**Pneumatic vane rotary actuator, 270°**

**Who needs it and why**
- We sell automation parts by catalogue to builders of handling machines.
- They swing grippers, flaps and small parts between two end positions, and have compressed air at hand.

**Targets**
- 20,000 a year, at a works cost of €40 or less.
- Swing of 270° between built-in ends, with a quarter turn in as little as 0.04 s.
- At least 1.5 N m at 0.5 MPa.
- Runs on dry, filtered air from 0.15 to 1.0 MPa, at 5 to 60 °C.
- Payload 2.5 kg: 25 N along the shaft, plus 30 N across it, 16 mm above the mounting face.
- Each end of the swing takes 0.02 J.
- Within a 60 mm square and 95 mm over the shaft ends; 300 g or less.

**What it must fit**
- Couplings: 8 mm g6 shaft at both ends. The upper end stands 22 mm above the mounting face, with a flat 1 mm deep and 12 mm long; the lower end stands 13 mm below the body, with an 8 mm flat.
- Machine: 16 mm h9 pilot, 2 mm high; a 42 mm square of two through holes for M5 and two M5 threads. For side mounting, two through holes for M5, 29 mm apart.
- Air: two M5 ports to ISO 16030 on one side, for fittings 8 mm across.
- Our switch unit, underneath: 20 mm h9 pilot, 2 mm high; three M5 threads, 120° apart on a 43 mm circle, one of them on the port side.
- Other mounting patterns will follow. They must not need new tools for the drive itself.

**Who makes it**
- A contract maker of small pneumatic components.
- Tooling money ends at €150,000.
- Assembly is by hand, without shims or matched parts.

# The design

**What the air has to do**

The brief wants 1.5 N m at 0.5 MPa. I allow 0.2 N m for greased seals, an estimate, so the air itself must give 1.7 N m, or 3.4 N m per MPa.

Two vanes would double the torque of one. But each vane needs its own stop, and a stop with room for the vane takes about 90° of the circle. Two of them leave 360/2 − 90 = 90° of swing. For 270° it has to be one vane and one stop.

The bore follows from the switch unit's 43 mm screw circle, which I also use for the body screws. A 4.3 mm screw hole reaches in to a radius of 19.35 mm. Inside that come 0.85 mm of land, a 1.3 mm O-ring groove and a narrow ridge, which leaves a 33 mm bore. With a 10 mm hub, about 28 mm of height would do. I take 31 mm:

31 × (33² − 10²)/8 = 3.83 N m per MPa, or 3.80 after the rounded corners. At 0.5 MPa that is 1.90 N m, and 1.70 after friction.

At 1.0 MPa the air also pushes the rotor sideways with 31 × (33 + 10)/2 = 667 N. This is far more than the customer's 30 N, so it sizes the bearings.

**A chamber split in the middle**

A deep cup with a flat lid would move the seam from the middle of the vane's edge to its end. But the corner at the lid would be square, while a turned cup has a rounded one, and one moulded lip should seal both ends alike. I split the chamber at mid-height instead. Each half is 15.5 mm deep, open to the turning tool, with the same 2 mm corner, shaft gland and bearing seat.

The price is a seam that the rubber must cross. Each bore mouth opens by 0.3 mm over 1.1 mm, and the seals swell there to fill the vee. Two 3 mm pins in reamed holes line up the halves.

Milling the halves from bar would mean cutting the outline, port pad and six screw notches at 20,000 a year. Against €40 I choose die-cast A380 aluminium, and cut only the chamber, sealing faces, seats and holes. The drum is 50 mm across with 1° of draft. Pockets between the screws keep the walls even.

Three M4 screws at 2 N m give about 2.5 kN each. Air inside the 37 mm groove pushes the halves apart with 1.08 kN.

**The vane and what it hits**

A vane in one piece with the shaft would be cut from bar some 30 mm thick to leave a 10 mm hub. I press a 3 mm blade of S355 steel into a slot in the hub. At 1.0 MPa it takes 31 × 11.5 = 357 N. Where the slot grips, that is 2.2 N m on a tongue with a section modulus of 30 mm³, or 75 MPa.

The shaft is hardened 420 stainless, because a seal runs on its bare hub. Counting only the 6 mm circle left under the slot, 3.8 N m gives 90 MPa in torsion. The 667 N also bends the shaft, with 333 N × 13.75 mm = 4.6 N m, or 216 MPa on that circle. Hardened 420 yields above 1000 MPa.

A stop cast into the body would prevent turning the bore. Mine is a separate moulding in PBT-GF30, held by four hardened 4 mm dowels, two in the floor and two in the roof. Its 357 N comes to 89 N per dowel. The vane lands on it with 1 mm of rubber on each flank, which is also the bumper.

**Where air could slip past**

Nitrile rubber is vulcanised onto blade and shaft: one lip round the vane's three free edges, and a flat ring at each end of the hub. The lip is squeezed by 0.2 mm. A moulded rubber ring runs round the stopper, squeezed 12.5% against bore, floor, roof and hub. Its corners at the hub are mitred, because a round corner would leave a way from port to port.

At the seam, a 35 × 1 mm O-ring seals to the outside. Inside it, a ridge 0.4 mm wide at the face closes metal on metal, so that air can't go round the vane through the groove.

Both M5 ports sit in the lower half, 14 mm apart. From each, a 2 mm passage opens beside the stopper, whose waist lets air reach a vane that lies against it. A quarter turn sweeps 6 cm³. In 0.04 s that is 48 m/s in the passage, well below the speed of sound.

**Bearings, and height won back under the plate**

Plain bushes would carry the load. At a friction of 0.1 they would cost 333 N × 0.1 × 4 mm = 0.13 N m at 0.5 MPa, most of what I have above 1.5 N m. So I buy two 688ZZ ball bearings, 8 × 16 × 5 mm. The upper one takes half of 667 N plus 44 N from the side load, 377 N against a static rating of 710 N.

Each bearing is pressed in from outside against a shoulder. A snap ring outside each locates the shaft with 0.1 mm of end play, in place of shims. Inboard sits an 8 × 1.5 mm O-ring, backed by a thin stainless ring.

The bearing fits inside the 20 mm pilot that the switch unit asks for. At the top, the same pilot centres the mounting plate. The upper body is only 18 mm high against the lower one's 22 mm, and its bearing collar stands up into the plate, which saves 4 mm.

The plate is a separate piece because other hole patterns will follow. Casting it would need another die, and its pilot, seats and holes would still be cut. With tooling capped, I mill it from 6061-T6 bar, 52 mm square. Two M5 screws hold it, with heads sunk below the mounting face. They are only 8 mm long, because the rear one sits right above a body screw: drilling for a 10 mm screw would leave that M4 about 6.6 mm of thread. With 6 mm of full thread for the plate screws, the drilling ends 8.04 mm above the seam. The two holes still open into each other, but the M4 keeps its 8 mm, and each plate screw reaches 5.7 mm into the body.

**Putting it together**

Dowels go into both halves, then pins and seam O-ring into the lower one. The greased vane shaft follows, short end first. The stopper, with its seal stretched on, is laid against the hub above the seam and slid down onto its dowels. The upper body closes the chamber, and three screws go in from below. O-ring, back-up ring, bearing and snap ring follow at each end, then the plate. All screws get threadlocker.

There is no cable; two air hoses are the only lines. The shaft O-rings can be reached from outside once the snap ring is off and the bearing pulled, at the top after the plate. A worn vane is changed together with its shaft.

**Against the brief**

- **Volume and cost:** not costed; piece prices and assembly time must be in before release. Cast bodies, moulded stopper and seals, and the stamped blade serve the €40.
- **Tooling:** not costed; two dies, three moulds and the blade's press tool need quotes. The plate needs no die.
- **Swing:** met, 270° at first touch; the rubber yields slightly beyond that.
- **Quarter turn in 0.04 s:** to be tested.
- **Torque:** 1.70 N m calculated, with estimated friction; to be tested.
- **0.15 MPa:** 0.57 − 0.2 leaves 0.37 N m; to be tested.
- **1.0 MPa:** to be tested. Blade, shaft, bearings and screws carry it by calculation, but the castings' walls aren't worked out, and must be before any die is ordered. Turning can also open pores in them, so every unit gets a leak test.
- **5 to 60 °C, dry air:** to be tested, with only the grease from assembly.
- **Payload and side load:** met, with a static factor of 1.9 on the upper bearing. The 25 N along the shaft doesn't lower it: 0.6 × 377 + 0.5 × 25 = 239 N, less than 377 N.
- **0.02 J at the ends:** to be tested. Reckoned from mean speed, it allows 0.26 kg cm² at 0.04 s a quarter turn and 14.6 kg cm² at 0.3 s. But a load that speeds up evenly lands at twice the mean speed, with four times the energy, so the catalogue promises only 0.065 and 3.6 kg cm². Full payload and full speed don't go together, and the buyer hasn't yet agreed to that.
- **Size:** met, 52 mm square and 82.5 mm over the shaft ends.
- **Mass:** to be weighed.
- **Shaft, machine, port and switch-unit fits:** met for shaft, machine and ports: 8 mm g6 ends, 22 and 13 mm long, a 16 mm h9 pilot, holes 42 and 29 mm apart, M5 ports. The switch unit's fit is open. Its pilot and screw circle agree, but the switch unit's threads start 5 mm up, in the notches, and the unit must clear the lower snap ring, which stands 0.85 mm beyond the pilot. I have to ask the buyer whether its screws and housing allow this.
- **Other mounting patterns:** met; only the plate changes.
- **No shims or matched parts:** to be tested. End play of 0.1 mm asks for close turned lengths.

One more weak spot remains. Without air, only seal friction holds the load, and an off-centre gripper or flap could swing down on someone's hand. The catalogue must therefore call for a brake or lock in the machine that holds such loads when the air fails. Until the buyer takes that up, the hazard stays open.

design.py (build123d, millimetres) builds the pieces and their assembly, and ends with product, the parts list, where each made piece names the folder of its shop programs. Its other words: bodies: what moves as one, the first standing still; joins: how the copies of a body hold; joints: a tree, each at 0 in the pose drawn; flexible: thin and springy; stops: copies that meet at the end of a range; order: each copy with the way it comes from, and how far; show: about six seconds of the product at work; stands: false if it is held, hung or bolted down; mounted: what a wall, door or bench holds; in_place: wound, tied or threaded where it sits; yearly: how many are made in a year; spec: the ratings, loads, sizes and flows of such a product; drives: what moves each axis; tools: tool points with their payload.

FILE: design.py
"""Pneumatic rotary actuator: one vane, 270 degrees, double shaft, side ports, free-mount plate (size 30)."""
from math import asin, cos, pi, radians, sin, tan

from build123d import *


# Outside of the two body halves
body_d = 50
lower_h = 22
upper_h = 18
body_draft = 1
edge_r = 1
seam_chamfer = 0.2
pad_w = 25
pad_face = 25.1  # from the axis, at the seam
pad_depth = 6  # reaches back into the wall
pad_blend = 0.5
lower_pad_h = 17
upper_pad_h = 4
pilot_d = 16  # h9, on the plate: centres the actuator in its machine
body_pilot_d = 20  # round each bearing; the upper one centres the plate
body_pilot_h = 2
pilot_play = 0.03  # h9 in H8
lead_in = 0.3

# Top of the upper body: a collar holds the bearing, and a lug beside it the stopper's dowels
collar_d = 21
lug_r = 3.7  # about each dowel
dish_d = 35  # left as cast, a little under the face that the plate lies on
dish_h = 0.2

# Screws
bolt_circle = 43
bolt_count = 6
front = -90  # direction of the ports
thread_d = 5  # M5
thread_pitch = 0.8
end_thread_h = 8  # of full thread, for a switch unit; blind, so that it stays clear of the seam
plate_thread_h = 6  # of full thread, for the plate screws; the rear drilling ends just above the body screw's thread
tap_lead = 2.5  # pitches that a tap goes past the full thread
tap_room = 1.5  # pitches that the drill goes past the tap
drill_angle = 140
body_screw_d = 4  # M4
body_screw_pitch = 0.7
body_screw_hole = 4.3  # close fit
body_screw_l = 25
body_screw_head_d = 7
body_screw_head_h = 4
body_screw_key = 3
plate_screw_l = 8
plate_screw_head_d = 8.5
plate_screw_head_h = 5
plate_screw_key = 4
socket_share = 0.55  # of the head's height
socket_mouth = 1.2  # the socket's countersink, in key widths
body_notch_w = 8.5
body_notch_h = 5
core_draft = 1.5

# Pockets that keep the cast walls even
pocket_circle = 42.6
pocket_w = 3.2
pocket_h = 9.5
cast_r = 0.8
root_r = 0.5  # small inside corners of castings and mouldings
pocket_arc = 27
short_pocket_arc = 10  # beside the ports and the locating pins
small_pocket_arc = 4  # where the upper body has no screw hole
pin_pocket_angle = 82  # to each side of the front
port_pocket_angle = 42  # to each side of the front
bottom_pocket_arc = 16  # in the bottom face, between the notches
bottom_pocket_h = 4

# Ports, M5 x 0.8 for pneumatic fittings to ISO 16030
port_pitch = 14
port_drop = 8  # under the seam
port_thread_h = 5  # of full thread
passage_d = 2
passage_shift = 0.8  # outward from the port's axis, to open beside the stopper
passage_h = 12

# Chamber: half of it in each body half
swing = 270
bore_d = 33
half_depth = 15.5
bore_corner_r = 2
bore_lead = (0.3, 1.1)  # across and along, 15 degrees; both seals swell to fill the vee that this leaves at the seam

# Seam: two flat faces that close metal on metal inside the O-ring too, so that no air passes round the vane there
body_ring_d = 35
body_ring_cord = 1
body_groove_w = 1.3  # the ring lies against its outer wall
body_groove_h = 0.8
pin_d = 3  # m6
pin_l = 10
pin_angle = 102  # to each side of the front
pin_seat_d = 3.02  # reamed, a slip fit: the blind holes keep the pins in
pin_seat_h = 5.5
ream_stock = 0.2  # drilled so much under the pin
ream_margin = 0.5  # drilled so much deeper than reamed

# Shaft seal and bearing, alike in both halves and put in from outside
shaft_hole_d = 8.2
land_t = 1  # between chamber and gland
gland_d = 10.5
gland_h = 2
gland_lead = (0.35, 0.6)  # across and along
shaft_ring_cord = 1.5  # metric stock O-ring 8 x 1.5, squeezed 17%
backup_d = 10.3
backup_bore = 8.1
backup_t = 0.5
bearing_d = 16  # 688ZZ, static rating 710 N; it takes 377 N at the highest pressure and the full side load
bearing_w = 5
bearing_corner = 0.2
bearing_grip = 0.012  # N6: still tight at 60 C, and it leaves the bearing some play
inner_ring_d = 10.4
outer_ring_bore = 14.2
shield_gap = 0.1
ball_d = 2.4
ball_circle = 12
ball_play = 0.02
snap_ring_d = 9.6  # flat snap ring for an 8 shaft
snap_ring_t = 0.8
snap_ring_gap = 2
snap_groove_d = 7.6  # the groove of DIN 471
snap_groove_w = 0.9
end_play = 0.1  # in all; the rubber centres the shaft in it

# Vane shaft
shaft_d = 8  # for hubs and couplings with an 8 H7 bore
shaft_play = 0.01  # g6: it slides into the bearings
long_end = 22
short_end = 13
end_chamfer = 0.5
centre_hole_d = 2.4
centre_angle = 60
flat_depth = 1
long_flat_l = 12
short_flat_l = 8
hub_d = 10  # bare and ground: the stopper seal runs on it
hub_h = 28.6
relief_d = 7.8
relief_w = 0.5
relief_ramp = 0.4
slot_depth = 4
slot_lead = 0.5

# Vane blade: its round-ended tongue is pressed into the hub's slot, like a tall key
blade_t = 3
blade_reach = 15  # from the axis
blade_heel = 6  # from the axis
blade_h = 28
blade_corner_r = 1.5
tongue_t = 2.8
tongue_h = 24
tongue_grip = 0.03

# Rubber on the vane
vane_t = 5
vane_gap = 0.3
lip_w = 1
lip_r = 0.45
lip_squeeze = 0.2
swell_r = 1.5  # rounds the swell at the seam

# Stopper: alike at both ends, so that it goes in either way up
stopper_gap = 0.2
waist_w = 14.4  # leaves both ports open, and lets the air at a vane that lies on the stop
waist_h = 20
waist_angle = 35
seal_w = 1.6
seal_r = 0.6
seal_squeeze = 0.2  # against the chamber
seal_grip = 0.05  # against the groove's floor
groove_w = 2.1
groove_h = 1.75  # from the chamber's walls
groove_r = 0.3
groove_corner_r = 0.5
dowel_d = 4  # m6, hardened; two in the floor and two in the roof
dowel_l = 16
dowel_pitch = 8
dowel_y = -12.2
dowel_seat_d = 3.98  # reamed, a press fit
dowel_seat_h = 4
dowel_bore = 4.02  # in the stopper, reamed from end to end

# Mounting plate
plate_w = 52
plate_t = 7.5
foot_h = 1.5
corner_circle = 69
side_relief_h = 1
side_relief_l = 17
side_relief_r = 2.5  # left by the end mill
underside_d = 53
recess_d = 32
recess_h = 0.3
plate_pilot_h = 2
plate_pilot_chamfer = 0.2
plate_hole_d = 11
plate_gap = 0.2  # over the upper body's collar and pilot
collar_gap = 0.3  # round the collar and its lug
plate_notch_w = 9
plate_notch_h = 5.2
mount_pitch = 42
mount_hole_d = 5.5
cross_pitch = 29
cross_drop = 4.4  # leaves a wall under the mouths of the cross holes
cross_chamfer = 0.2
channel_w = 4  # opens the cross holes where the plate lies on the body, so that no skin is left in that seat
channel_l = 39
channel_h = 1.4

# Ratings
rated_mpa = 0.5
max_mpa = 1.0
quarter_turn_s = 0.04
friction_nm = 0.2  # of the greased seals, an estimate
thrust_n = 25
side_load_n = 30

# Worked out
chamber_h = 2 * half_depth
gland_z = half_depth + land_t  # these from the seam, which is the middle of the chamber
backup_z = gland_z + gland_h
bearing_z = backup_z + backup_t
pilot_top = lower_h + body_pilot_h
snap_ring_z = bearing_z + bearing_w + end_play / 2
collar_h = lower_h - upper_h
notch_z = lower_h - body_notch_h
seam_z = short_end + lower_h
plate_z = seam_z + upper_h
shaft_top = upper_h + plate_t + long_end
shaft_bottom = -seam_z
ground_d = shaft_d - shaft_play
slot_w = tongue_t - tongue_grip
slot_l = tongue_h - tongue_grip
slot_floor = hub_d / 2 - slot_depth
stopper_r = bore_d / 2 - stopper_gap
wing_y = stopper_r * cos(radians(swing / 2) + asin(vane_t / 2 / stopper_r))  # where the stop faces meet the stopper's back
body_groove_d = body_ring_d + 2 * body_ring_cord
body_thread_h = body_screw_l - notch_z
port_y = -pad_face + port_drop * tan(radians(body_draft))
port_normal = (0, -cos(radians(body_draft)), sin(radians(body_draft)))
bolt_step = 360 / bolt_count
rear_pockets = [(-front + side * bolt_step / 2, pocket_arc) for side in (-1, 1)]
pin_pockets = [(front + side * pin_pocket_angle, short_pocket_arc) for side in (-1, 1)]
upper_pockets = rear_pockets + pin_pockets + [(front + side * angle, arc) for side in (-1, 1) for angle, arc in ((bolt_step / 2, pocket_arc), (2 * bolt_step, small_pocket_arc))]
lower_pockets = rear_pockets + pin_pockets + [(front + side * port_pocket_angle, short_pocket_arc) for side in (-1, 1)]
pin_spots = [Vector(pocket_circle / 2, 0).rotate(Axis.Z, front + side * pin_angle) for side in (-1, 1)]
bolt_spots = [Vector(bolt_circle / 2, 0).rotate(Axis.Z, front + bolt_step * k) for k in range(bolt_count)]
free_spots, body_screw_spots, plate_screw_spots = bolt_spots[::2], bolt_spots[1::2], bolt_spots[::3]
dowel_spots = [(side * dowel_pitch / 2, dowel_y) for side in (-1, 1)]
port_spots = [(side * port_pitch / 2, port_y, port_drop) for side in (-1, 1)]
passage_spots = [(side * (port_pitch / 2 + passage_shift), port_y, port_drop) for side in (-1, 1)]
plain_mounts = [(side * mount_pitch / 2, side * mount_pitch / 2) for side in (-1, 1)]
tapped_mounts = [(side * mount_pitch / 2, -side * mount_pitch / 2) for side in (-1, 1)]
torque_per_mpa = (chamber_h * (bore_d**2 - hub_d**2) / 8 - (1 - pi / 4) * bore_corner_r**2 * bore_d) / 1000  # N m, before friction
rotor_air_n = max_mpa * chamber_h * (bore_d + hub_d) / 2  # sideways, with the vane opposite the stopper
stopper_air_n = max_mpa * chamber_h * (bore_d - hub_d) / 2

UP, DOWN = [0, 0, 1], [0, 0, -1]
ON_BASE = (Align.CENTER, Align.CENTER, Align.MIN)
HANGING = (Align.CENTER, Align.CENTER, Align.MAX)
FRONT_SECTION = Plane.YZ.rotated((0, 0, 180))


def half_section(points):
    """The face that (radius, z) points enclose, to be revolved about Z."""
    with BuildSketch(Plane.XZ) as section:
        with BuildLine():
            Polyline(*points, close=True)
        make_face()
    return section.sketch


def circle_edge(part, d, z):
    """The round edge of that diameter about the axis, at that height."""
    return [e for e in part.edges().filter_by(GeomType.CIRCLE) if abs(e.radius - d / 2) < 1e-3 and (e.arc_center - Vector(0, 0, z)).length < 1e-3]


def wall_pocket(angle, arc, depth, stock):
    """A drafted pocket along the wall's middle, from a face at z = 0 upward."""
    with BuildPart() as pocket:
        with BuildSketch(Plane.XY.offset(-stock)):
            with BuildLine(mode=Mode.PRIVATE) as middle:
                CenterArc((0, 0), pocket_circle / 2, angle - arc / 2, arc)
            SlotArc(middle.edge(), pocket_w + 2 * stock * tan(radians(core_draft)))
        extrude(amount=depth + stock, taper=core_draft)
        fillet(pocket.faces().sort_by(Axis.Z)[-1].edges(), cast_r)
    return pocket.part


def cast_shell(height, pad_h, pockets, stock=0):
    """What both body halves share: drum, port pad and wall pockets. The seam is z = 0; stock carries the shell on beyond it, as cast."""
    slope = tan(radians(body_draft))
    with BuildPart() as pad:
        with BuildSketch(Plane.XY.offset(-stock)):
            with Locations((0, -pad_face + pad_depth / 2)):
                Rectangle(pad_w + 2 * stock * slope, pad_depth + 2 * stock * slope)
        extrude(amount=pad_h + stock, taper=body_draft)
        fillet([e for e in pad.edges() if e.center().Z > 0 and e.center().Y < -pad_face + pad_depth - edge_r], edge_r)
    with BuildPart() as shell:
        with Locations((0, 0, -stock)):
            Cone(body_d / 2 + stock * slope, body_d / 2 - height * slope, height + stock, align=ON_BASE)
        fillet(shell.edges().sort_by(Axis.Z)[-1], edge_r)
        add(pad.part)
        fillet([e for e in shell.edges(Select.NEW) if e.center().Z > 0], pad_blend)
        if not stock:
            chamfer(shell.faces().sort_by(Axis.Z)[0].edges(), seam_chamfer)
        for angle, arc in pockets:
            add(wall_pocket(angle, arc, pocket_h, stock), mode=Mode.SUBTRACT)
    return shell.part


def bottom_cores(stock=0):
    """Six notches in the lower body's rim, which sink the screw heads, and a pocket between each two."""
    with BuildPart() as cores:
        with BuildSketch(Plane.XY.offset(notch_z)):
            with PolarLocations((bolt_circle + body_notch_w) / 2, bolt_count, front):
                SlotCenterToCenter(body_notch_w, body_notch_w)
        extrude(amount=body_notch_h + stock, taper=-core_draft)
        fillet(cores.edges().group_by(Axis.Z)[0], root_r)
        with Locations(Location((0, 0, lower_h), (0, 180, 0))), PolarLocations(0, bolt_count):
            add(wall_pocket(front + bolt_step / 2, bottom_pocket_arc, bottom_pocket_h, stock))
    return cores.part


def collar_outline(grow=0):
    """The bearing's collar and the dowels' lug, as they stand on the upper body."""
    with BuildSketch() as outline:
        Circle(collar_d / 2 + grow)
        RectangleRounded(dowel_pitch + 2 * (lug_r + grow), lug_r + grow - dowel_y, lug_r + grow, align=(Align.CENTER, Align.MAX))
        fillet([v for v in outline.vertices() if dowel_y / 2 > v.Y > dowel_y + lug_r], cast_r - grow)
    return outline.sketch


def chamber_points():
    """Half of the chamber from the seam inward: lead-in, bore, end wall, and the lead-in of the shaft's hole."""
    across, along = bore_lead
    return [(bore_d / 2 + across, 0), (bore_d / 2, along), (bore_d / 2, half_depth), (shaft_hole_d / 2 + lead_in, half_depth), (shaft_hole_d / 2, half_depth + lead_in)]


def seat_points():
    """From the pilot's end inward: bearing seat, the shoulder that its outer ring stops on, and the O-ring's gland."""
    across, along = gland_lead
    seat_r = (bearing_d - bearing_grip) / 2
    return [(seat_r + lead_in, pilot_top), (seat_r, pilot_top - lead_in), (seat_r, bearing_z), (gland_d / 2 + across, bearing_z), (gland_d / 2, bearing_z - along),
            (gland_d / 2, gland_z), (shaft_hole_d / 2, gland_z)]


def pin_hole(diameter, seat_d, depth):
    """A blind, reamed hole from z = 0 upward, with its lead-in."""
    with BuildPart() as hole:
        Cylinder(seat_d / 2, depth, align=ON_BASE)
        Cylinder((diameter - ream_stock) / 2, depth + ream_margin, align=ON_BASE)
        with Locations((0, 0, -lead_in)):
            Cone(seat_d / 2 + 2 * lead_in, seat_d / 2, 2 * lead_in, align=ON_BASE)
    return hole.part


def tapped_depths(pitch, full_h):
    """How deep tap and drill go for so much full thread."""
    return full_h + tap_lead * pitch, full_h + (tap_lead + tap_room) * pitch


def tapped_hole(diameter, pitch, full_h, pointed=True):
    """A blind thread from z = 0 upward."""
    tap_h, drill_h = tapped_depths(pitch, full_h)
    drill_r = (diameter - pitch) / 2
    with BuildPart() as hole:
        Cylinder(diameter / 2, tap_h, align=ON_BASE)
        Cylinder(drill_r, drill_h, align=ON_BASE)
        if pointed:
            with Locations((0, 0, drill_h)):
                Cone(drill_r, 0, drill_r / tan(radians(drill_angle / 2)), align=ON_BASE)
    return hole.part


def bored_half(shell):
    """What is cut alike in both halves: pilot, chamber, gland, bearing seat, and the holes for pins and dowels."""
    with BuildPart() as body:
        add(shell)
        with Locations((0, 0, lower_h)):
            Cylinder((body_pilot_d - pilot_play) / 2, body_pilot_h, align=ON_BASE)
        chamfer(circle_edge(body, body_pilot_d - pilot_play, pilot_top), lead_in)
        revolve(half_section([(0, 0), *chamber_points(), *reversed(seat_points()), (0, pilot_top)]), Axis.Z, mode=Mode.SUBTRACT)
        fillet(circle_edge(body, bore_d, half_depth), bore_corner_r)
        with Locations(*pin_spots):
            add(pin_hole(pin_d, pin_seat_d, pin_seat_h), mode=Mode.SUBTRACT)
        with Locations(Plane.XY.offset(half_depth)), Locations(*dowel_spots):
            add(pin_hole(dowel_d, dowel_seat_d, dowel_seat_h), mode=Mode.SUBTRACT)
    return body.part


def make_lower_body():
    """Seam face at z = 0, bottom face at +z; it is fitted the other way up."""
    with BuildPart() as body:
        add(bored_half(cast_shell(lower_h, lower_pad_h, lower_pockets)))
        add(bottom_cores(), mode=Mode.SUBTRACT)
        with BuildSketch():  # groove for the body O-ring
            Circle(body_groove_d / 2)
            Circle(body_groove_d / 2 - body_groove_w, mode=Mode.SUBTRACT)
        extrude(amount=body_groove_h, mode=Mode.SUBTRACT)
        with Locations(*body_screw_spots):
            Hole(body_screw_hole / 2)
        with Locations(*[Plane((spot.X, spot.Y, notch_z), z_dir=DOWN) for spot in free_spots]):  # M5, for a switch unit
            add(tapped_hole(thread_d, thread_pitch, end_thread_h), mode=Mode.SUBTRACT)
        # Ports, square to the drafted pad
        with Locations(*[Plane(spot, z_dir=-Vector(port_normal)) for spot in port_spots]):
            add(tapped_hole(thread_d, thread_pitch, port_thread_h, pointed=False), mode=Mode.SUBTRACT)
        with Locations(*[Plane(spot, z_dir=port_normal) for spot in passage_spots]):
            Cylinder(passage_d / 2, passage_h, align=HANGING, mode=Mode.SUBTRACT)
    return body.part


def upper_shell(stock=0, top_stock=0):
    """The upper half's drum with its dished top, collar and lug."""
    with BuildPart() as shell:
        add(cast_shell(upper_h, upper_pad_h, upper_pockets, stock))
        with Locations((0, 0, upper_h - dish_h)):
            Cylinder(dish_d / 2, dish_h, align=ON_BASE, mode=Mode.SUBTRACT)
        extrude(Pos(0, 0, upper_h - dish_h) * collar_outline(), amount=dish_h + collar_h + top_stock)
        draft([face for face in shell.faces(Select.LAST) if face.center().Z > upper_h and abs(face.normal_at().Z) < 0.5], Plane.XY.offset(upper_h - dish_h), core_draft)
        dish = shell.faces().filter_by(Plane.XY).filter_by_position(Axis.Z, upper_h - 1.5 * dish_h, upper_h - dish_h / 2)[0]
        fillet(dish.inner_wires()[0].edges(), root_r)
    return shell.part


def make_upper_body():
    """Seam face at z = 0."""
    with BuildPart() as body:
        add(bored_half(upper_shell()))
        with Locations(*body_screw_spots):
            add(tapped_hole(body_screw_d, body_screw_pitch, body_thread_h), mode=Mode.SUBTRACT)
        with Locations(*[Plane((spot.X, spot.Y, upper_h), z_dir=DOWN) for spot in plate_screw_spots]):
            add(tapped_hole(thread_d, thread_pitch, plate_thread_h), mode=Mode.SUBTRACT)
    return body.part


def plate_outline():
    """A square with its corners cut round, and a relief in each side between two mounting pads."""
    with BuildSketch() as outline:
        Rectangle(plate_w, plate_w)
        Circle(corner_circle / 2, mode=Mode.INTERSECT)
        with PolarLocations((plate_w - side_relief_h) / 2, 4):
            Trapezoid(side_relief_l + 2 * side_relief_h, side_relief_h, 45, rotation=90, mode=Mode.SUBTRACT)
        fillet(outline.vertices().sort_by_distance((0, 0, 0))[:8], side_relief_r)
    return outline.sketch


def make_mounting_plate():
    """The face that lies on the upper body is z = 0."""
    top = plate_t + plate_pilot_h
    with BuildPart() as plate:
        extrude(Pos(0, 0, -foot_h) * plate_outline(), amount=foot_h + plate_t)
        Cylinder(underside_d / 2, foot_h, align=HANGING, mode=Mode.SUBTRACT)
        with Locations((0, 0, plate_t)):
            Cylinder(recess_d / 2, recess_h, align=HANGING, mode=Mode.SUBTRACT)
        with Locations((0, 0, top)):
            Cylinder((pilot_d - pilot_play) / 2, plate_pilot_h + recess_h, align=HANGING)
        extrude(collar_outline(collar_gap), amount=collar_h + plate_gap, mode=Mode.SUBTRACT)
        Cylinder(body_pilot_d / 2, collar_h + body_pilot_h + plate_gap, align=ON_BASE, mode=Mode.SUBTRACT)
        Hole(plate_hole_d / 2)
        chamfer(circle_edge(plate, body_pilot_d, collar_h + plate_gap), lead_in)
        chamfer(circle_edge(plate, pilot_d - pilot_play, top), plate_pilot_chamfer)
        with BuildSketch(Plane.XY.offset(plate_t)):
            with PolarLocations((bolt_circle + plate_notch_w) / 2, len(plate_screw_spots), front):
                SlotCenterToCenter(plate_notch_w, plate_notch_w)
        extrude(amount=-plate_notch_h, mode=Mode.SUBTRACT)
        with Locations(*plate_screw_spots, *plain_mounts):
            Hole(mount_hole_d / 2)
        with Locations(Plane.XY.offset(plate_t)), Locations(*tapped_mounts):  # M5
            CounterSinkHole(thread_d / 2, mount_hole_d / 2, counter_sink_angle=90)
        with Locations(*[Plane((x * cross_pitch / 2, y * plate_w / 2, plate_t - cross_drop), z_dir=(0, y, 0)) for x in (-1, 1) for y in (-1, 1)]):
            CounterSinkHole(mount_hole_d / 2, mount_hole_d / 2 + cross_chamfer, plate_w / 2, counter_sink_angle=90)
        with BuildSketch(Plane.XY.offset(channel_h)):
            with GridLocations(cross_pitch, 0, 2, 1):
                SlotOverall(channel_l, channel_w, rotation=90)
        extrude(amount=-channel_h - foot_h, mode=Mode.SUBTRACT)
    return plate.part


def shaft_end_points(end):
    """One end of the shaft from the hub outward: shoulder, relief, seat for O-ring and bearing, snap ring's groove and centre hole."""
    shoulder, groove = hub_h / 2, snap_ring_z + snap_ring_t
    return [(hub_d / 2, shoulder), (relief_d / 2, shoulder), (relief_d / 2, shoulder + relief_w), (ground_d / 2, shoulder + relief_w + relief_ramp),
            (ground_d / 2, groove - snap_groove_w), (snap_groove_d / 2, groove - snap_groove_w), (snap_groove_d / 2, groove), (ground_d / 2, groove),
            (ground_d / 2, end - end_chamfer), (ground_d / 2 - end_chamfer, end), (centre_hole_d / 2, end), (0, end - centre_hole_d / 2 / tan(radians(centre_angle / 2)))]


def make_vane_shaft():
    """The middle of the chamber is z = 0; slot and flats point to +y."""
    lower = [(r, -z) for r, z in reversed(shaft_end_points(-shaft_bottom))]
    with BuildPart() as shaft:
        revolve(half_section(lower + shaft_end_points(shaft_top)), Axis.Z)
        with BuildSketch(Plane.ZX.offset(slot_floor)):  # slot for the blade
            SlotOverall(slot_l, slot_w)
        extrude(amount=slot_depth, mode=Mode.SUBTRACT)
        with BuildSketch(Plane.ZX.offset(hub_d / 2 - slot_lead)):
            SlotOverall(slot_l, slot_w)
        extrude(amount=2 * slot_lead, taper=-45, mode=Mode.SUBTRACT)
        with Locations((0, shaft_d / 2, shaft_top)):
            Box(shaft_d, 2 * flat_depth, long_flat_l, align=HANGING, mode=Mode.SUBTRACT)
        with Locations((0, shaft_d / 2, shaft_bottom)):
            Box(shaft_d, 2 * flat_depth, short_flat_l, align=ON_BASE, mode=Mode.SUBTRACT)
    return shaft.part


def make_vane_blade():
    """About the shaft's origin."""
    with BuildPart() as blade:
        with BuildSketch(Plane.YZ) as outline:
            with Locations((blade_heel, 0)):
                Rectangle(blade_reach - blade_heel, blade_h, align=(Align.MIN, Align.CENTER))
            fillet(outline.vertices().group_by(Axis.X)[-1], blade_corner_r)
        extrude(amount=blade_t / 2, both=True)
        with BuildSketch(Plane.ZX.offset(slot_floor)):
            SlotOverall(tongue_h, tongue_t)
        extrude(amount=blade_heel - slot_floor)
    return blade.part


def room_section(grow, near=hub_d / 2, swell=False):
    """The room between hub and bore, as (radius, z), grown all round; with swell it follows the lead-ins at the seam."""
    across, along = bore_lead
    far, end = bore_d / 2 + grow, half_depth + grow
    vee = [(far, -along), (far + across, 0), (far, along)] if swell else []
    with BuildSketch() as room:
        Polygon((near - grow, -end), (far, -end), *vee, (far, end), (near - grow, end), align=None)
        fillet(room.vertices().sort_by_distance((0, 0, 0))[-2:], max(bore_corner_r + grow, groove_corner_r))
        if swell:
            fillet([v for v in room.vertices() if abs(v.Y) < 2 * along], swell_r)
    return room.sketch


def vane_jacket():
    """The outside of the rubber: the vane, a lip round its three free edges, and at each end of the hub a ring that presses on floor or roof."""
    with BuildPart() as lip:
        with BuildSketch(Plane.YZ):
            add(room_section(lip_squeeze, near=0, swell=True))
        extrude(amount=lip_w / 2, both=True)
        fillet([e for e in lip.edges() if abs(e.center().X) > lip_w / 4 and e.center().Y > 0], lip_r)
    with BuildPart() as jacket:
        with BuildSketch(Plane.YZ):
            add(room_section(-vane_gap, near=0))
        revolve(axis=Axis.Z)
        Box(vane_t, bore_d, chamber_h, align=(Align.CENTER, Align.MIN, Align.CENTER), mode=Mode.INTERSECT)
        Cylinder(hub_d / 2, chamber_h + 2 * lip_squeeze)
        add(lip.part)
    return jacket.part


def make_vane_seal():
    with BuildPart() as seal:
        add(vane_jacket())
        add([make_vane_shaft(), make_vane_blade()], mode=Mode.SUBTRACT)
    return seal.part


def groove_core(depth):
    """What the stopper seal goes round."""
    with BuildSketch() as core:
        add(room_section(-depth))
        fillet(core.vertices().group_by(Axis.X)[0], groove_corner_r)
    return core.sketch


def stopper_waist():
    """What is left open of both wings, in front of the ports."""
    narrow = waist_w / 2 - (bore_d / 2 + wing_y) * tan(radians(waist_angle))
    with BuildPart() as waist:
        with BuildSketch():
            Polygon((narrow, -bore_d / 2), (bore_d / 2, -bore_d / 2), (bore_d / 2, 0), (waist_w / 2, 0), (waist_w / 2, wing_y), align=None)
        extrude(amount=waist_h / 2, both=True)
        fillet(waist.edges().filter_by(Plane.XY), root_r)
        mirror(about=Plane.YZ)
    return waist.part


def seal_groove():
    """Runs right round the stopper."""
    with BuildPart() as groove:
        with BuildSketch(FRONT_SECTION):
            Rectangle(bore_d / 2, chamber_h, align=(Align.MIN, Align.CENTER))
            add(groove_core(groove_h), mode=Mode.SUBTRACT)
        extrude(amount=groove_w / 2, both=True)
        fillet([e for face in groove.faces().filter_by(Axis.X) for e in face.inner_wires()[0].edges()], groove_r)
    return groove.part


def stopper_block():
    """What the vane leaves of the chamber between its two end positions, waisted and grooved."""
    with BuildPart() as block:
        with BuildSketch(Plane.YZ):
            add(room_section(-stopper_gap))
        revolve(axis=Axis.Z)
        for side in (-1, 1):
            with Locations(Rot(0, 0, side * swing / 2)), Locations((-side * vane_t / 2, 0)):
                Box(bore_d, 2 * bore_d, chamber_h, align=(Align.MIN if side > 0 else Align.MAX, Align.CENTER, Align.CENTER), mode=Mode.SUBTRACT)
        add(stopper_waist(), mode=Mode.SUBTRACT)
        add(seal_groove(), mode=Mode.SUBTRACT)
    return block.part


def make_stopper():
    """The axis and the middle of the chamber are the origin."""
    with BuildPart() as stopper:
        add(stopper_block())
        with Locations(*[Plane((x, y, way * (half_depth - stopper_gap)), z_dir=(0, 0, way)) for x, y in dowel_spots for way in (-1, 1)]):
            CounterSinkHole(dowel_bore / 2, dowel_bore / 2 + lead_in, half_depth, counter_sink_angle=90)
    return stopper.part


def make_stopper_seal():
    """A four-sided ring that presses on bore, floor, hub and roof; it is mitred at the hub, to fill the square corners there."""
    with BuildPart() as seal:
        with BuildSketch(FRONT_SECTION):
            add(room_section(seal_squeeze, swell=True))
            add(groove_core(groove_h + seal_grip), mode=Mode.SUBTRACT)
        extrude(amount=seal_w / 2, both=True)
        fillet([e for face in seal.faces().filter_by(Axis.X) for e in face.outer_wire().edges()], seal_r)
    return seal.part


def make_backup_ring():
    """Closes the gland, and carries the O-ring's pressure through the bearing's inner ring to the snap ring."""
    with BuildPart() as ring:
        with BuildSketch():
            Circle(backup_d / 2)
            Circle(backup_bore / 2, mode=Mode.SUBTRACT)
        extrude(amount=backup_t)
    return ring.part


def make_snap_ring():
    """One outside each bearing: they locate the shaft both ways, and keep the bearings in."""
    with BuildPart() as ring:
        with BuildSketch():
            Circle(snap_ring_d / 2)
            Circle(snap_groove_d / 2, mode=Mode.SUBTRACT)
            Rectangle(snap_ring_gap, snap_ring_d, align=(Align.CENTER, Align.MIN), mode=Mode.SUBTRACT)
        extrude(amount=snap_ring_t)
    return ring.part


def make_bearing_outer():
    """Outer ring with its two shields, and the balls as one bead."""
    with BuildPart() as ring:
        Cylinder(bearing_d / 2, bearing_w, align=ON_BASE)
        chamfer(ring.edges().filter_by(GeomType.CIRCLE), bearing_corner)
        Hole(inner_ring_d / 2 + shield_gap)
        with Locations((0, 0, 0), (0, 0, bearing_w)):
            Cylinder(outer_ring_bore / 2, 2 * bearing_corner, mode=Mode.SUBTRACT)
        with Locations((0, 0, bearing_w / 2)):
            Torus(ball_circle / 2, ball_d / 2)
    return ring.part


def make_bearing_inner():
    """The balls run in its track, and hold it in the outer ring."""
    with BuildPart() as ring:
        Cylinder(inner_ring_d / 2, bearing_w, align=ON_BASE)
        Hole(shaft_d / 2)
        chamfer(circle_edge(ring, shaft_d, 0) + circle_edge(ring, shaft_d, bearing_w), bearing_corner)
        with Locations((0, 0, bearing_w / 2)):
            Torus(ball_circle / 2, ball_d / 2 + ball_play, mode=Mode.SUBTRACT)
    return ring.part


def o_ring(bore, cord):
    with BuildPart() as ring:
        Torus((bore + cord) / 2, cord / 2)
    return ring.part


def make_shaft_o_ring():
    return o_ring(shaft_d, shaft_ring_cord)


def make_body_o_ring():
    return o_ring(body_ring_d, body_ring_cord)


def pin(diameter, length):
    with BuildPart() as rod:
        Cylinder(diameter / 2, length, align=ON_BASE)
        chamfer(rod.edges().filter_by(GeomType.CIRCLE), diameter / 10)
    return rod.part


def make_dowel():
    return pin(dowel_d, dowel_l)


def make_locating_pin():
    return pin(pin_d, pin_l)


def cap_screw(diameter, pitch, length, head_d, head_h, key):
    with BuildPart() as screw:
        Cylinder(head_d / 2, head_h, align=ON_BASE)
        fillet(circle_edge(screw, head_d, head_h), diameter / 10)
        chamfer(circle_edge(screw, head_d, 0), diameter / 25)
        Cylinder(diameter / 2, length, align=HANGING)
        chamfer(circle_edge(screw, diameter, -length), 0.75 * pitch)
        with BuildSketch(Plane.XY.offset(head_h)):
            RegularPolygon(key / 2, 6, major_radius=False)
        extrude(amount=-socket_share * head_h, mode=Mode.SUBTRACT)
        with Locations((0, 0, head_h)):
            Cone(0, socket_mouth * key / 2, socket_mouth * key / 2, align=HANGING, mode=Mode.SUBTRACT)
    return screw.part


def make_body_screw():
    return cap_screw(body_screw_d, body_screw_pitch, body_screw_l, body_screw_head_d, body_screw_head_h, body_screw_key)


def make_plate_screw():
    return cap_screw(thread_d, thread_pitch, plate_screw_l, plate_screw_head_d, plate_screw_head_h, plate_screw_key)


if __name__ == "__main__":
    bearing_outer, bearing_inner, snap_ring = make_bearing_outer(), make_bearing_inner(), make_snap_ring()
    backup_ring, shaft_o_ring, dowel = make_backup_ring(), make_shaft_o_ring(), make_dowel()
    locating_pin, body_screw, plate_screw = make_locating_pin(), make_body_screw(), make_plate_screw()
    seam = Location((0, 0, seam_z))
    lower_half = Location((0, 0, seam_z), (0, 180, 0))
    halves = [lower_half, seam]
    assembly = Compound(children=[
        lower_half * make_lower_body(),  # Lower body-1
        seam * make_upper_body(),  # Upper body-1
        Location((0, 0, plate_z)) * make_mounting_plate(),  # Mounting plate-1
        seam * make_vane_shaft(),  # Vane shaft-1
        seam * make_vane_blade(),  # Vane blade-1
        seam * make_vane_seal(),  # Vane seal-1
        seam * make_stopper(),  # Stopper-1
        seam * make_stopper_seal(),  # Stopper seal-1
        *[half * Pos(0, 0, bearing_z) * bearing_outer for half in halves],  # Bearing outer ring
        *[half * Pos(0, 0, bearing_z) * bearing_inner for half in halves],  # Bearing inner ring
        *[half * Pos(0, 0, snap_ring_z) * snap_ring for half in halves],  # Snap ring
        *[half * Pos(0, 0, backup_z) * backup_ring for half in halves],  # Back-up ring
        *[half * Pos(0, 0, backup_z - shaft_ring_cord / 2) * shaft_o_ring for half in halves],  # Shaft O-ring
        lower_half * Pos(0, 0, body_groove_h / 2) * make_body_o_ring(),  # Body O-ring-1
        *[half * Pos(x, y, half_depth + dowel_seat_h - dowel_l) * dowel for half in halves for x, y in dowel_spots],  # Dowel
        *[Location((spot.X, spot.Y, seam_z - pin_seat_h)) * locating_pin for spot in pin_spots],  # Locating pin
        *[lower_half * Pos(spot.X, spot.Y, notch_z) * body_screw for spot in body_screw_spots],  # Body screw
        *[Location((spot.X, spot.Y, plate_z + plate_t - plate_notch_h)) * plate_screw for spot in plate_screw_spots],  # Plate screw
    ])

bearing_name = f"ball bearing 688ZZ {shaft_d}x{bearing_d}x{bearing_w}, clearance MC5"
port_z = seam_z - port_drop

# Supply: compressed air, 0.15 to 1.0 MPa, at the two M5 ports; the valve and throttles belong to the machine, and so does a brake or lock for loads that could swing down when the air fails. There is no electric part.
product = {
    "name": "Pneumatic vane rotary actuator, size 30, 270 degrees, free mount",
    "yearly": 20000,
    "pieces": {
        "Lower body": {"folder": "lower_body", "material": "aluminium A380", "finish": "#939ba1 paint"},  # on both halves a grainy metallic paint
        "Upper body": {"folder": "upper_body", "material": "aluminium A380", "finish": "#939ba1 paint"},
        "Mounting plate": {"folder": "mounting_plate", "material": "aluminium 6061-T6", "finish": "anodised aluminium"},
        "Vane shaft": {"folder": "vane_shaft", "material": "stainless steel 420", "finish": "stainless steel"},
        "Vane blade": {"folder": "vane_blade", "material": "structural steel S355", "finish": "steel"},
        "Vane seal": {"folder": "vane_seal", "material": "rubber NBR", "finish": "black rubber"},
        "Stopper": {"folder": "stopper", "material": "PBT-GF30", "finish": "#e6e0cf plastic"},
        "Stopper seal": {"folder": "stopper_seal", "material": "rubber NBR", "finish": "black rubber"},
        "Back-up ring": {"folder": "backup_ring", "material": "stainless steel 304", "finish": "stainless steel"},
        "Bearing outer ring": {"bought": bearing_name, "material": "bearing steel 100Cr6", "finish": "steel", "grams": 2.9},
        "Bearing inner ring": {"bought": bearing_name, "material": "bearing steel 100Cr6", "finish": "steel", "grams": 1.1},
        "Snap ring": {"bought": f"flat snap ring for shafts SW {shaft_d}", "material": "spring steel", "finish": "blackened steel", "grams": 0.16, "flexible": True},
        "Shaft O-ring": {"bought": f"ORING {shaft_d}x{shaft_ring_cord}", "material": "rubber NBR"},
        "Body O-ring": {"bought": f"ORING {body_ring_d}x{body_ring_cord}", "material": "rubber NBR"},
        "Dowel": {"bought": f"hardened dowel pin DIN 6325 {dowel_d}x{dowel_l}", "material": "bearing steel 100Cr6", "finish": "steel", "grams": 1.6},
        "Locating pin": {"bought": f"ISO2338 {pin_d}x{pin_l}"},
        # All five screws go in with medium threadlocker: the body screws at 2 N m (2.5 kN each) on bare, spot-faced seats, the plate screws at 3 N m.
        "Body screw": {"bought": f"ISO4762 M{body_screw_d}x{body_screw_l}", "material": "alloy steel 42CrMo4", "finish": "zinc steel"},
        "Plate screw": {"bought": f"ISO4762 M{thread_d}x{plate_screw_l}", "material": "alloy steel 42CrMo4", "finish": "nickel"},
    },
    "bodies": {
        "housing": ["Lower body-1"],
        "rotor": ["Vane shaft-1", "Vane blade-1", "Vane seal-1", *[f"{piece}-{n}" for piece in ("Bearing inner ring", "Back-up ring", "Snap ring") for n in (1, 2)]],
    },
    "joins": [
        ["Vane blade-1", "Vane shaft-1", "press"],
        ["Vane seal-1", "Vane shaft-1", "overmould"],
        ["Vane seal-1", "Vane blade-1", "overmould"],
        ["Bearing outer ring-1", "Lower body-1", "press"],
        ["Bearing outer ring-2", "Upper body-1", "press"],
        *[[f"Dowel-{n}", "Lower body-1", "press"] for n in (1, 2)],
        *[[f"Dowel-{n}", "Upper body-1", "press"] for n in (3, 4)],
        *[[f"Snap ring-{n}", "Vane shaft-1", "snap"] for n in (1, 2)],
    ],
    "joints": [{"name": "swing", "type": "hinge", "on": "housing", "moves": "rotor", "at": [0, 0, seam_z], "axis": UP, "range": [-swing / 2, swing / 2]}],
    "stops": [{"joint": "swing", "at": side * swing / 2, "between": ["Vane seal-1", "Stopper-1"]} for side in (-1, 1)],
    # The motor is the product itself: the chamber in both body halves, and the vane on the shaft. Rated at 0.5 MPa, peak at 1.0.
    "drives": [{"joint": "swing", "by": ["Lower body-1", "Vane blade-1"], "rated": round(rated_mpa * torque_per_mpa - friction_nm, 2), "peak": round(max_mpa * torque_per_mpa - friction_nm, 2),
                "speed": 90 / quarter_turn_s, "brake": False}],
    # The payload is the rated thrust as a mass. A load may bring 0.02 J to the stop, so load and speed don't peak together: 0.065 kg cm2 at the highest speed, 3.6 at 0.3 s a quarter turn, as a load that speeds up evenly lands at twice the mean speed.
    "tools": [{"on": "Vane shaft-1", "at": [0, 0, seam_z + shaft_top], "payload_kg": thrust_n / 10}],
    "order": [
        {"put": ["Lower body-1"]},
        {"put": ["Dowel-1", "Dowel-2"], "from": UP, "travel": 30},
        {"put": ["Locating pin-1", "Locating pin-2"], "from": UP, "travel": 15},
        {"put": ["Body O-ring-1"], "from": UP, "travel": 10},
        {"group": "vane", "steps": [
            {"put": ["Vane shaft-1"]},
            {"put": ["Vane blade-1"], "from": [0, 1, 0], "travel": 10},
            {"put": ["Vane seal-1"], "in_place": "poured"},  # pressed and vulcanised round the blade in a mould
        ]},
        {"put": ["@vane"], "from": UP, "travel": 45},
        {"group": "stopper", "steps": [{"put": ["Stopper-1"]}, {"put": ["Stopper seal-1"], "from": [0, -1, 0], "travel": 15}]},  # the seal is stretched over the stopper
        {"put": ["@stopper"], "path": [[0, 0, 17], [0, -25, 0]]},  # laid against the hub from the front, then slid down, so that the seal's mitre meets no edge
        {"group": "top", "steps": [{"put": ["Upper body-1"]}, {"put": ["Dowel-3", "Dowel-4"], "from": DOWN, "travel": 30}]},
        {"put": ["@top"], "from": UP, "travel": 55},
        {"put": ["Body screw-1", "Body screw-2", "Body screw-3"], "from": DOWN, "travel": 45},
        *[{"put": [f"{piece}-{n}" for piece in pieces], "from": way, "travel": 40} for n, way in ((1, DOWN), (2, UP))
          for pieces in (["Shaft O-ring"], ["Back-up ring"], ["Bearing outer ring", "Bearing inner ring"], ["Snap ring"])],
        {"put": ["Mounting plate-1"], "from": UP, "travel": 35},
        {"put": ["Plate screw-1", "Plate screw-2"], "from": UP, "travel": 40},
    ],
    "show": [
        {"move": {"swing": swing / 2}, "seconds": 0.8},
        {"move": {"swing": -swing / 2}, "seconds": 1.5},
        {"move": {"swing": swing / 2}, "seconds": 1.5},
        {"move": {"swing": -swing / 2}, "seconds": 1.5},
        {"move": {"swing": 0}, "seconds": 0.8},
    ],
    "stands": False,
    "mounted": ["Mounting plate-1"],
    "spec": {
        "size": [plate_w, plate_w, seam_z + shaft_top],
        "grams": 255,
        "mates": [["Lower body-1", "M5"], ["Mounting plate-1", f"holes {mount_pitch}"]],
        "loads": [
            {"on": "Vane shaft-1", "newtons": side_load_n, "way": [1, 0, 0], "at": [0, 0, seam_z + shaft_top - long_flat_l / 2]},
            {"on": "Vane shaft-1", "newtons": thrust_n, "way": DOWN, "at": [0, 0, seam_z + shaft_top]},
            {"on": "Vane shaft-1", "newtons": rotor_air_n, "way": [1, 0, 0], "at": [-hub_d / 2, 0, seam_z]},
            {"on": "Stopper-1", "newtons": stopper_air_n, "way": [1, 0, 0], "at": [-waist_w / 2, dowel_y, seam_z]},
            {"joint": "swing", "newton_metres": max_mpa * torque_per_mpa},
            *[{"in": half, "bar": 10 * max_mpa} for half in ("Lower body-1", "Upper body-1")],
        ],
        "flows": [{"of": "air", "bar": 10 * max_mpa, "in": [side * port_pitch / 2, 1 - pad_face, port_z], "out": [side * (bore_d + hub_d) / 4, 0, port_z], "bore": 1.5} for side in (-1, 1)],
    },
}
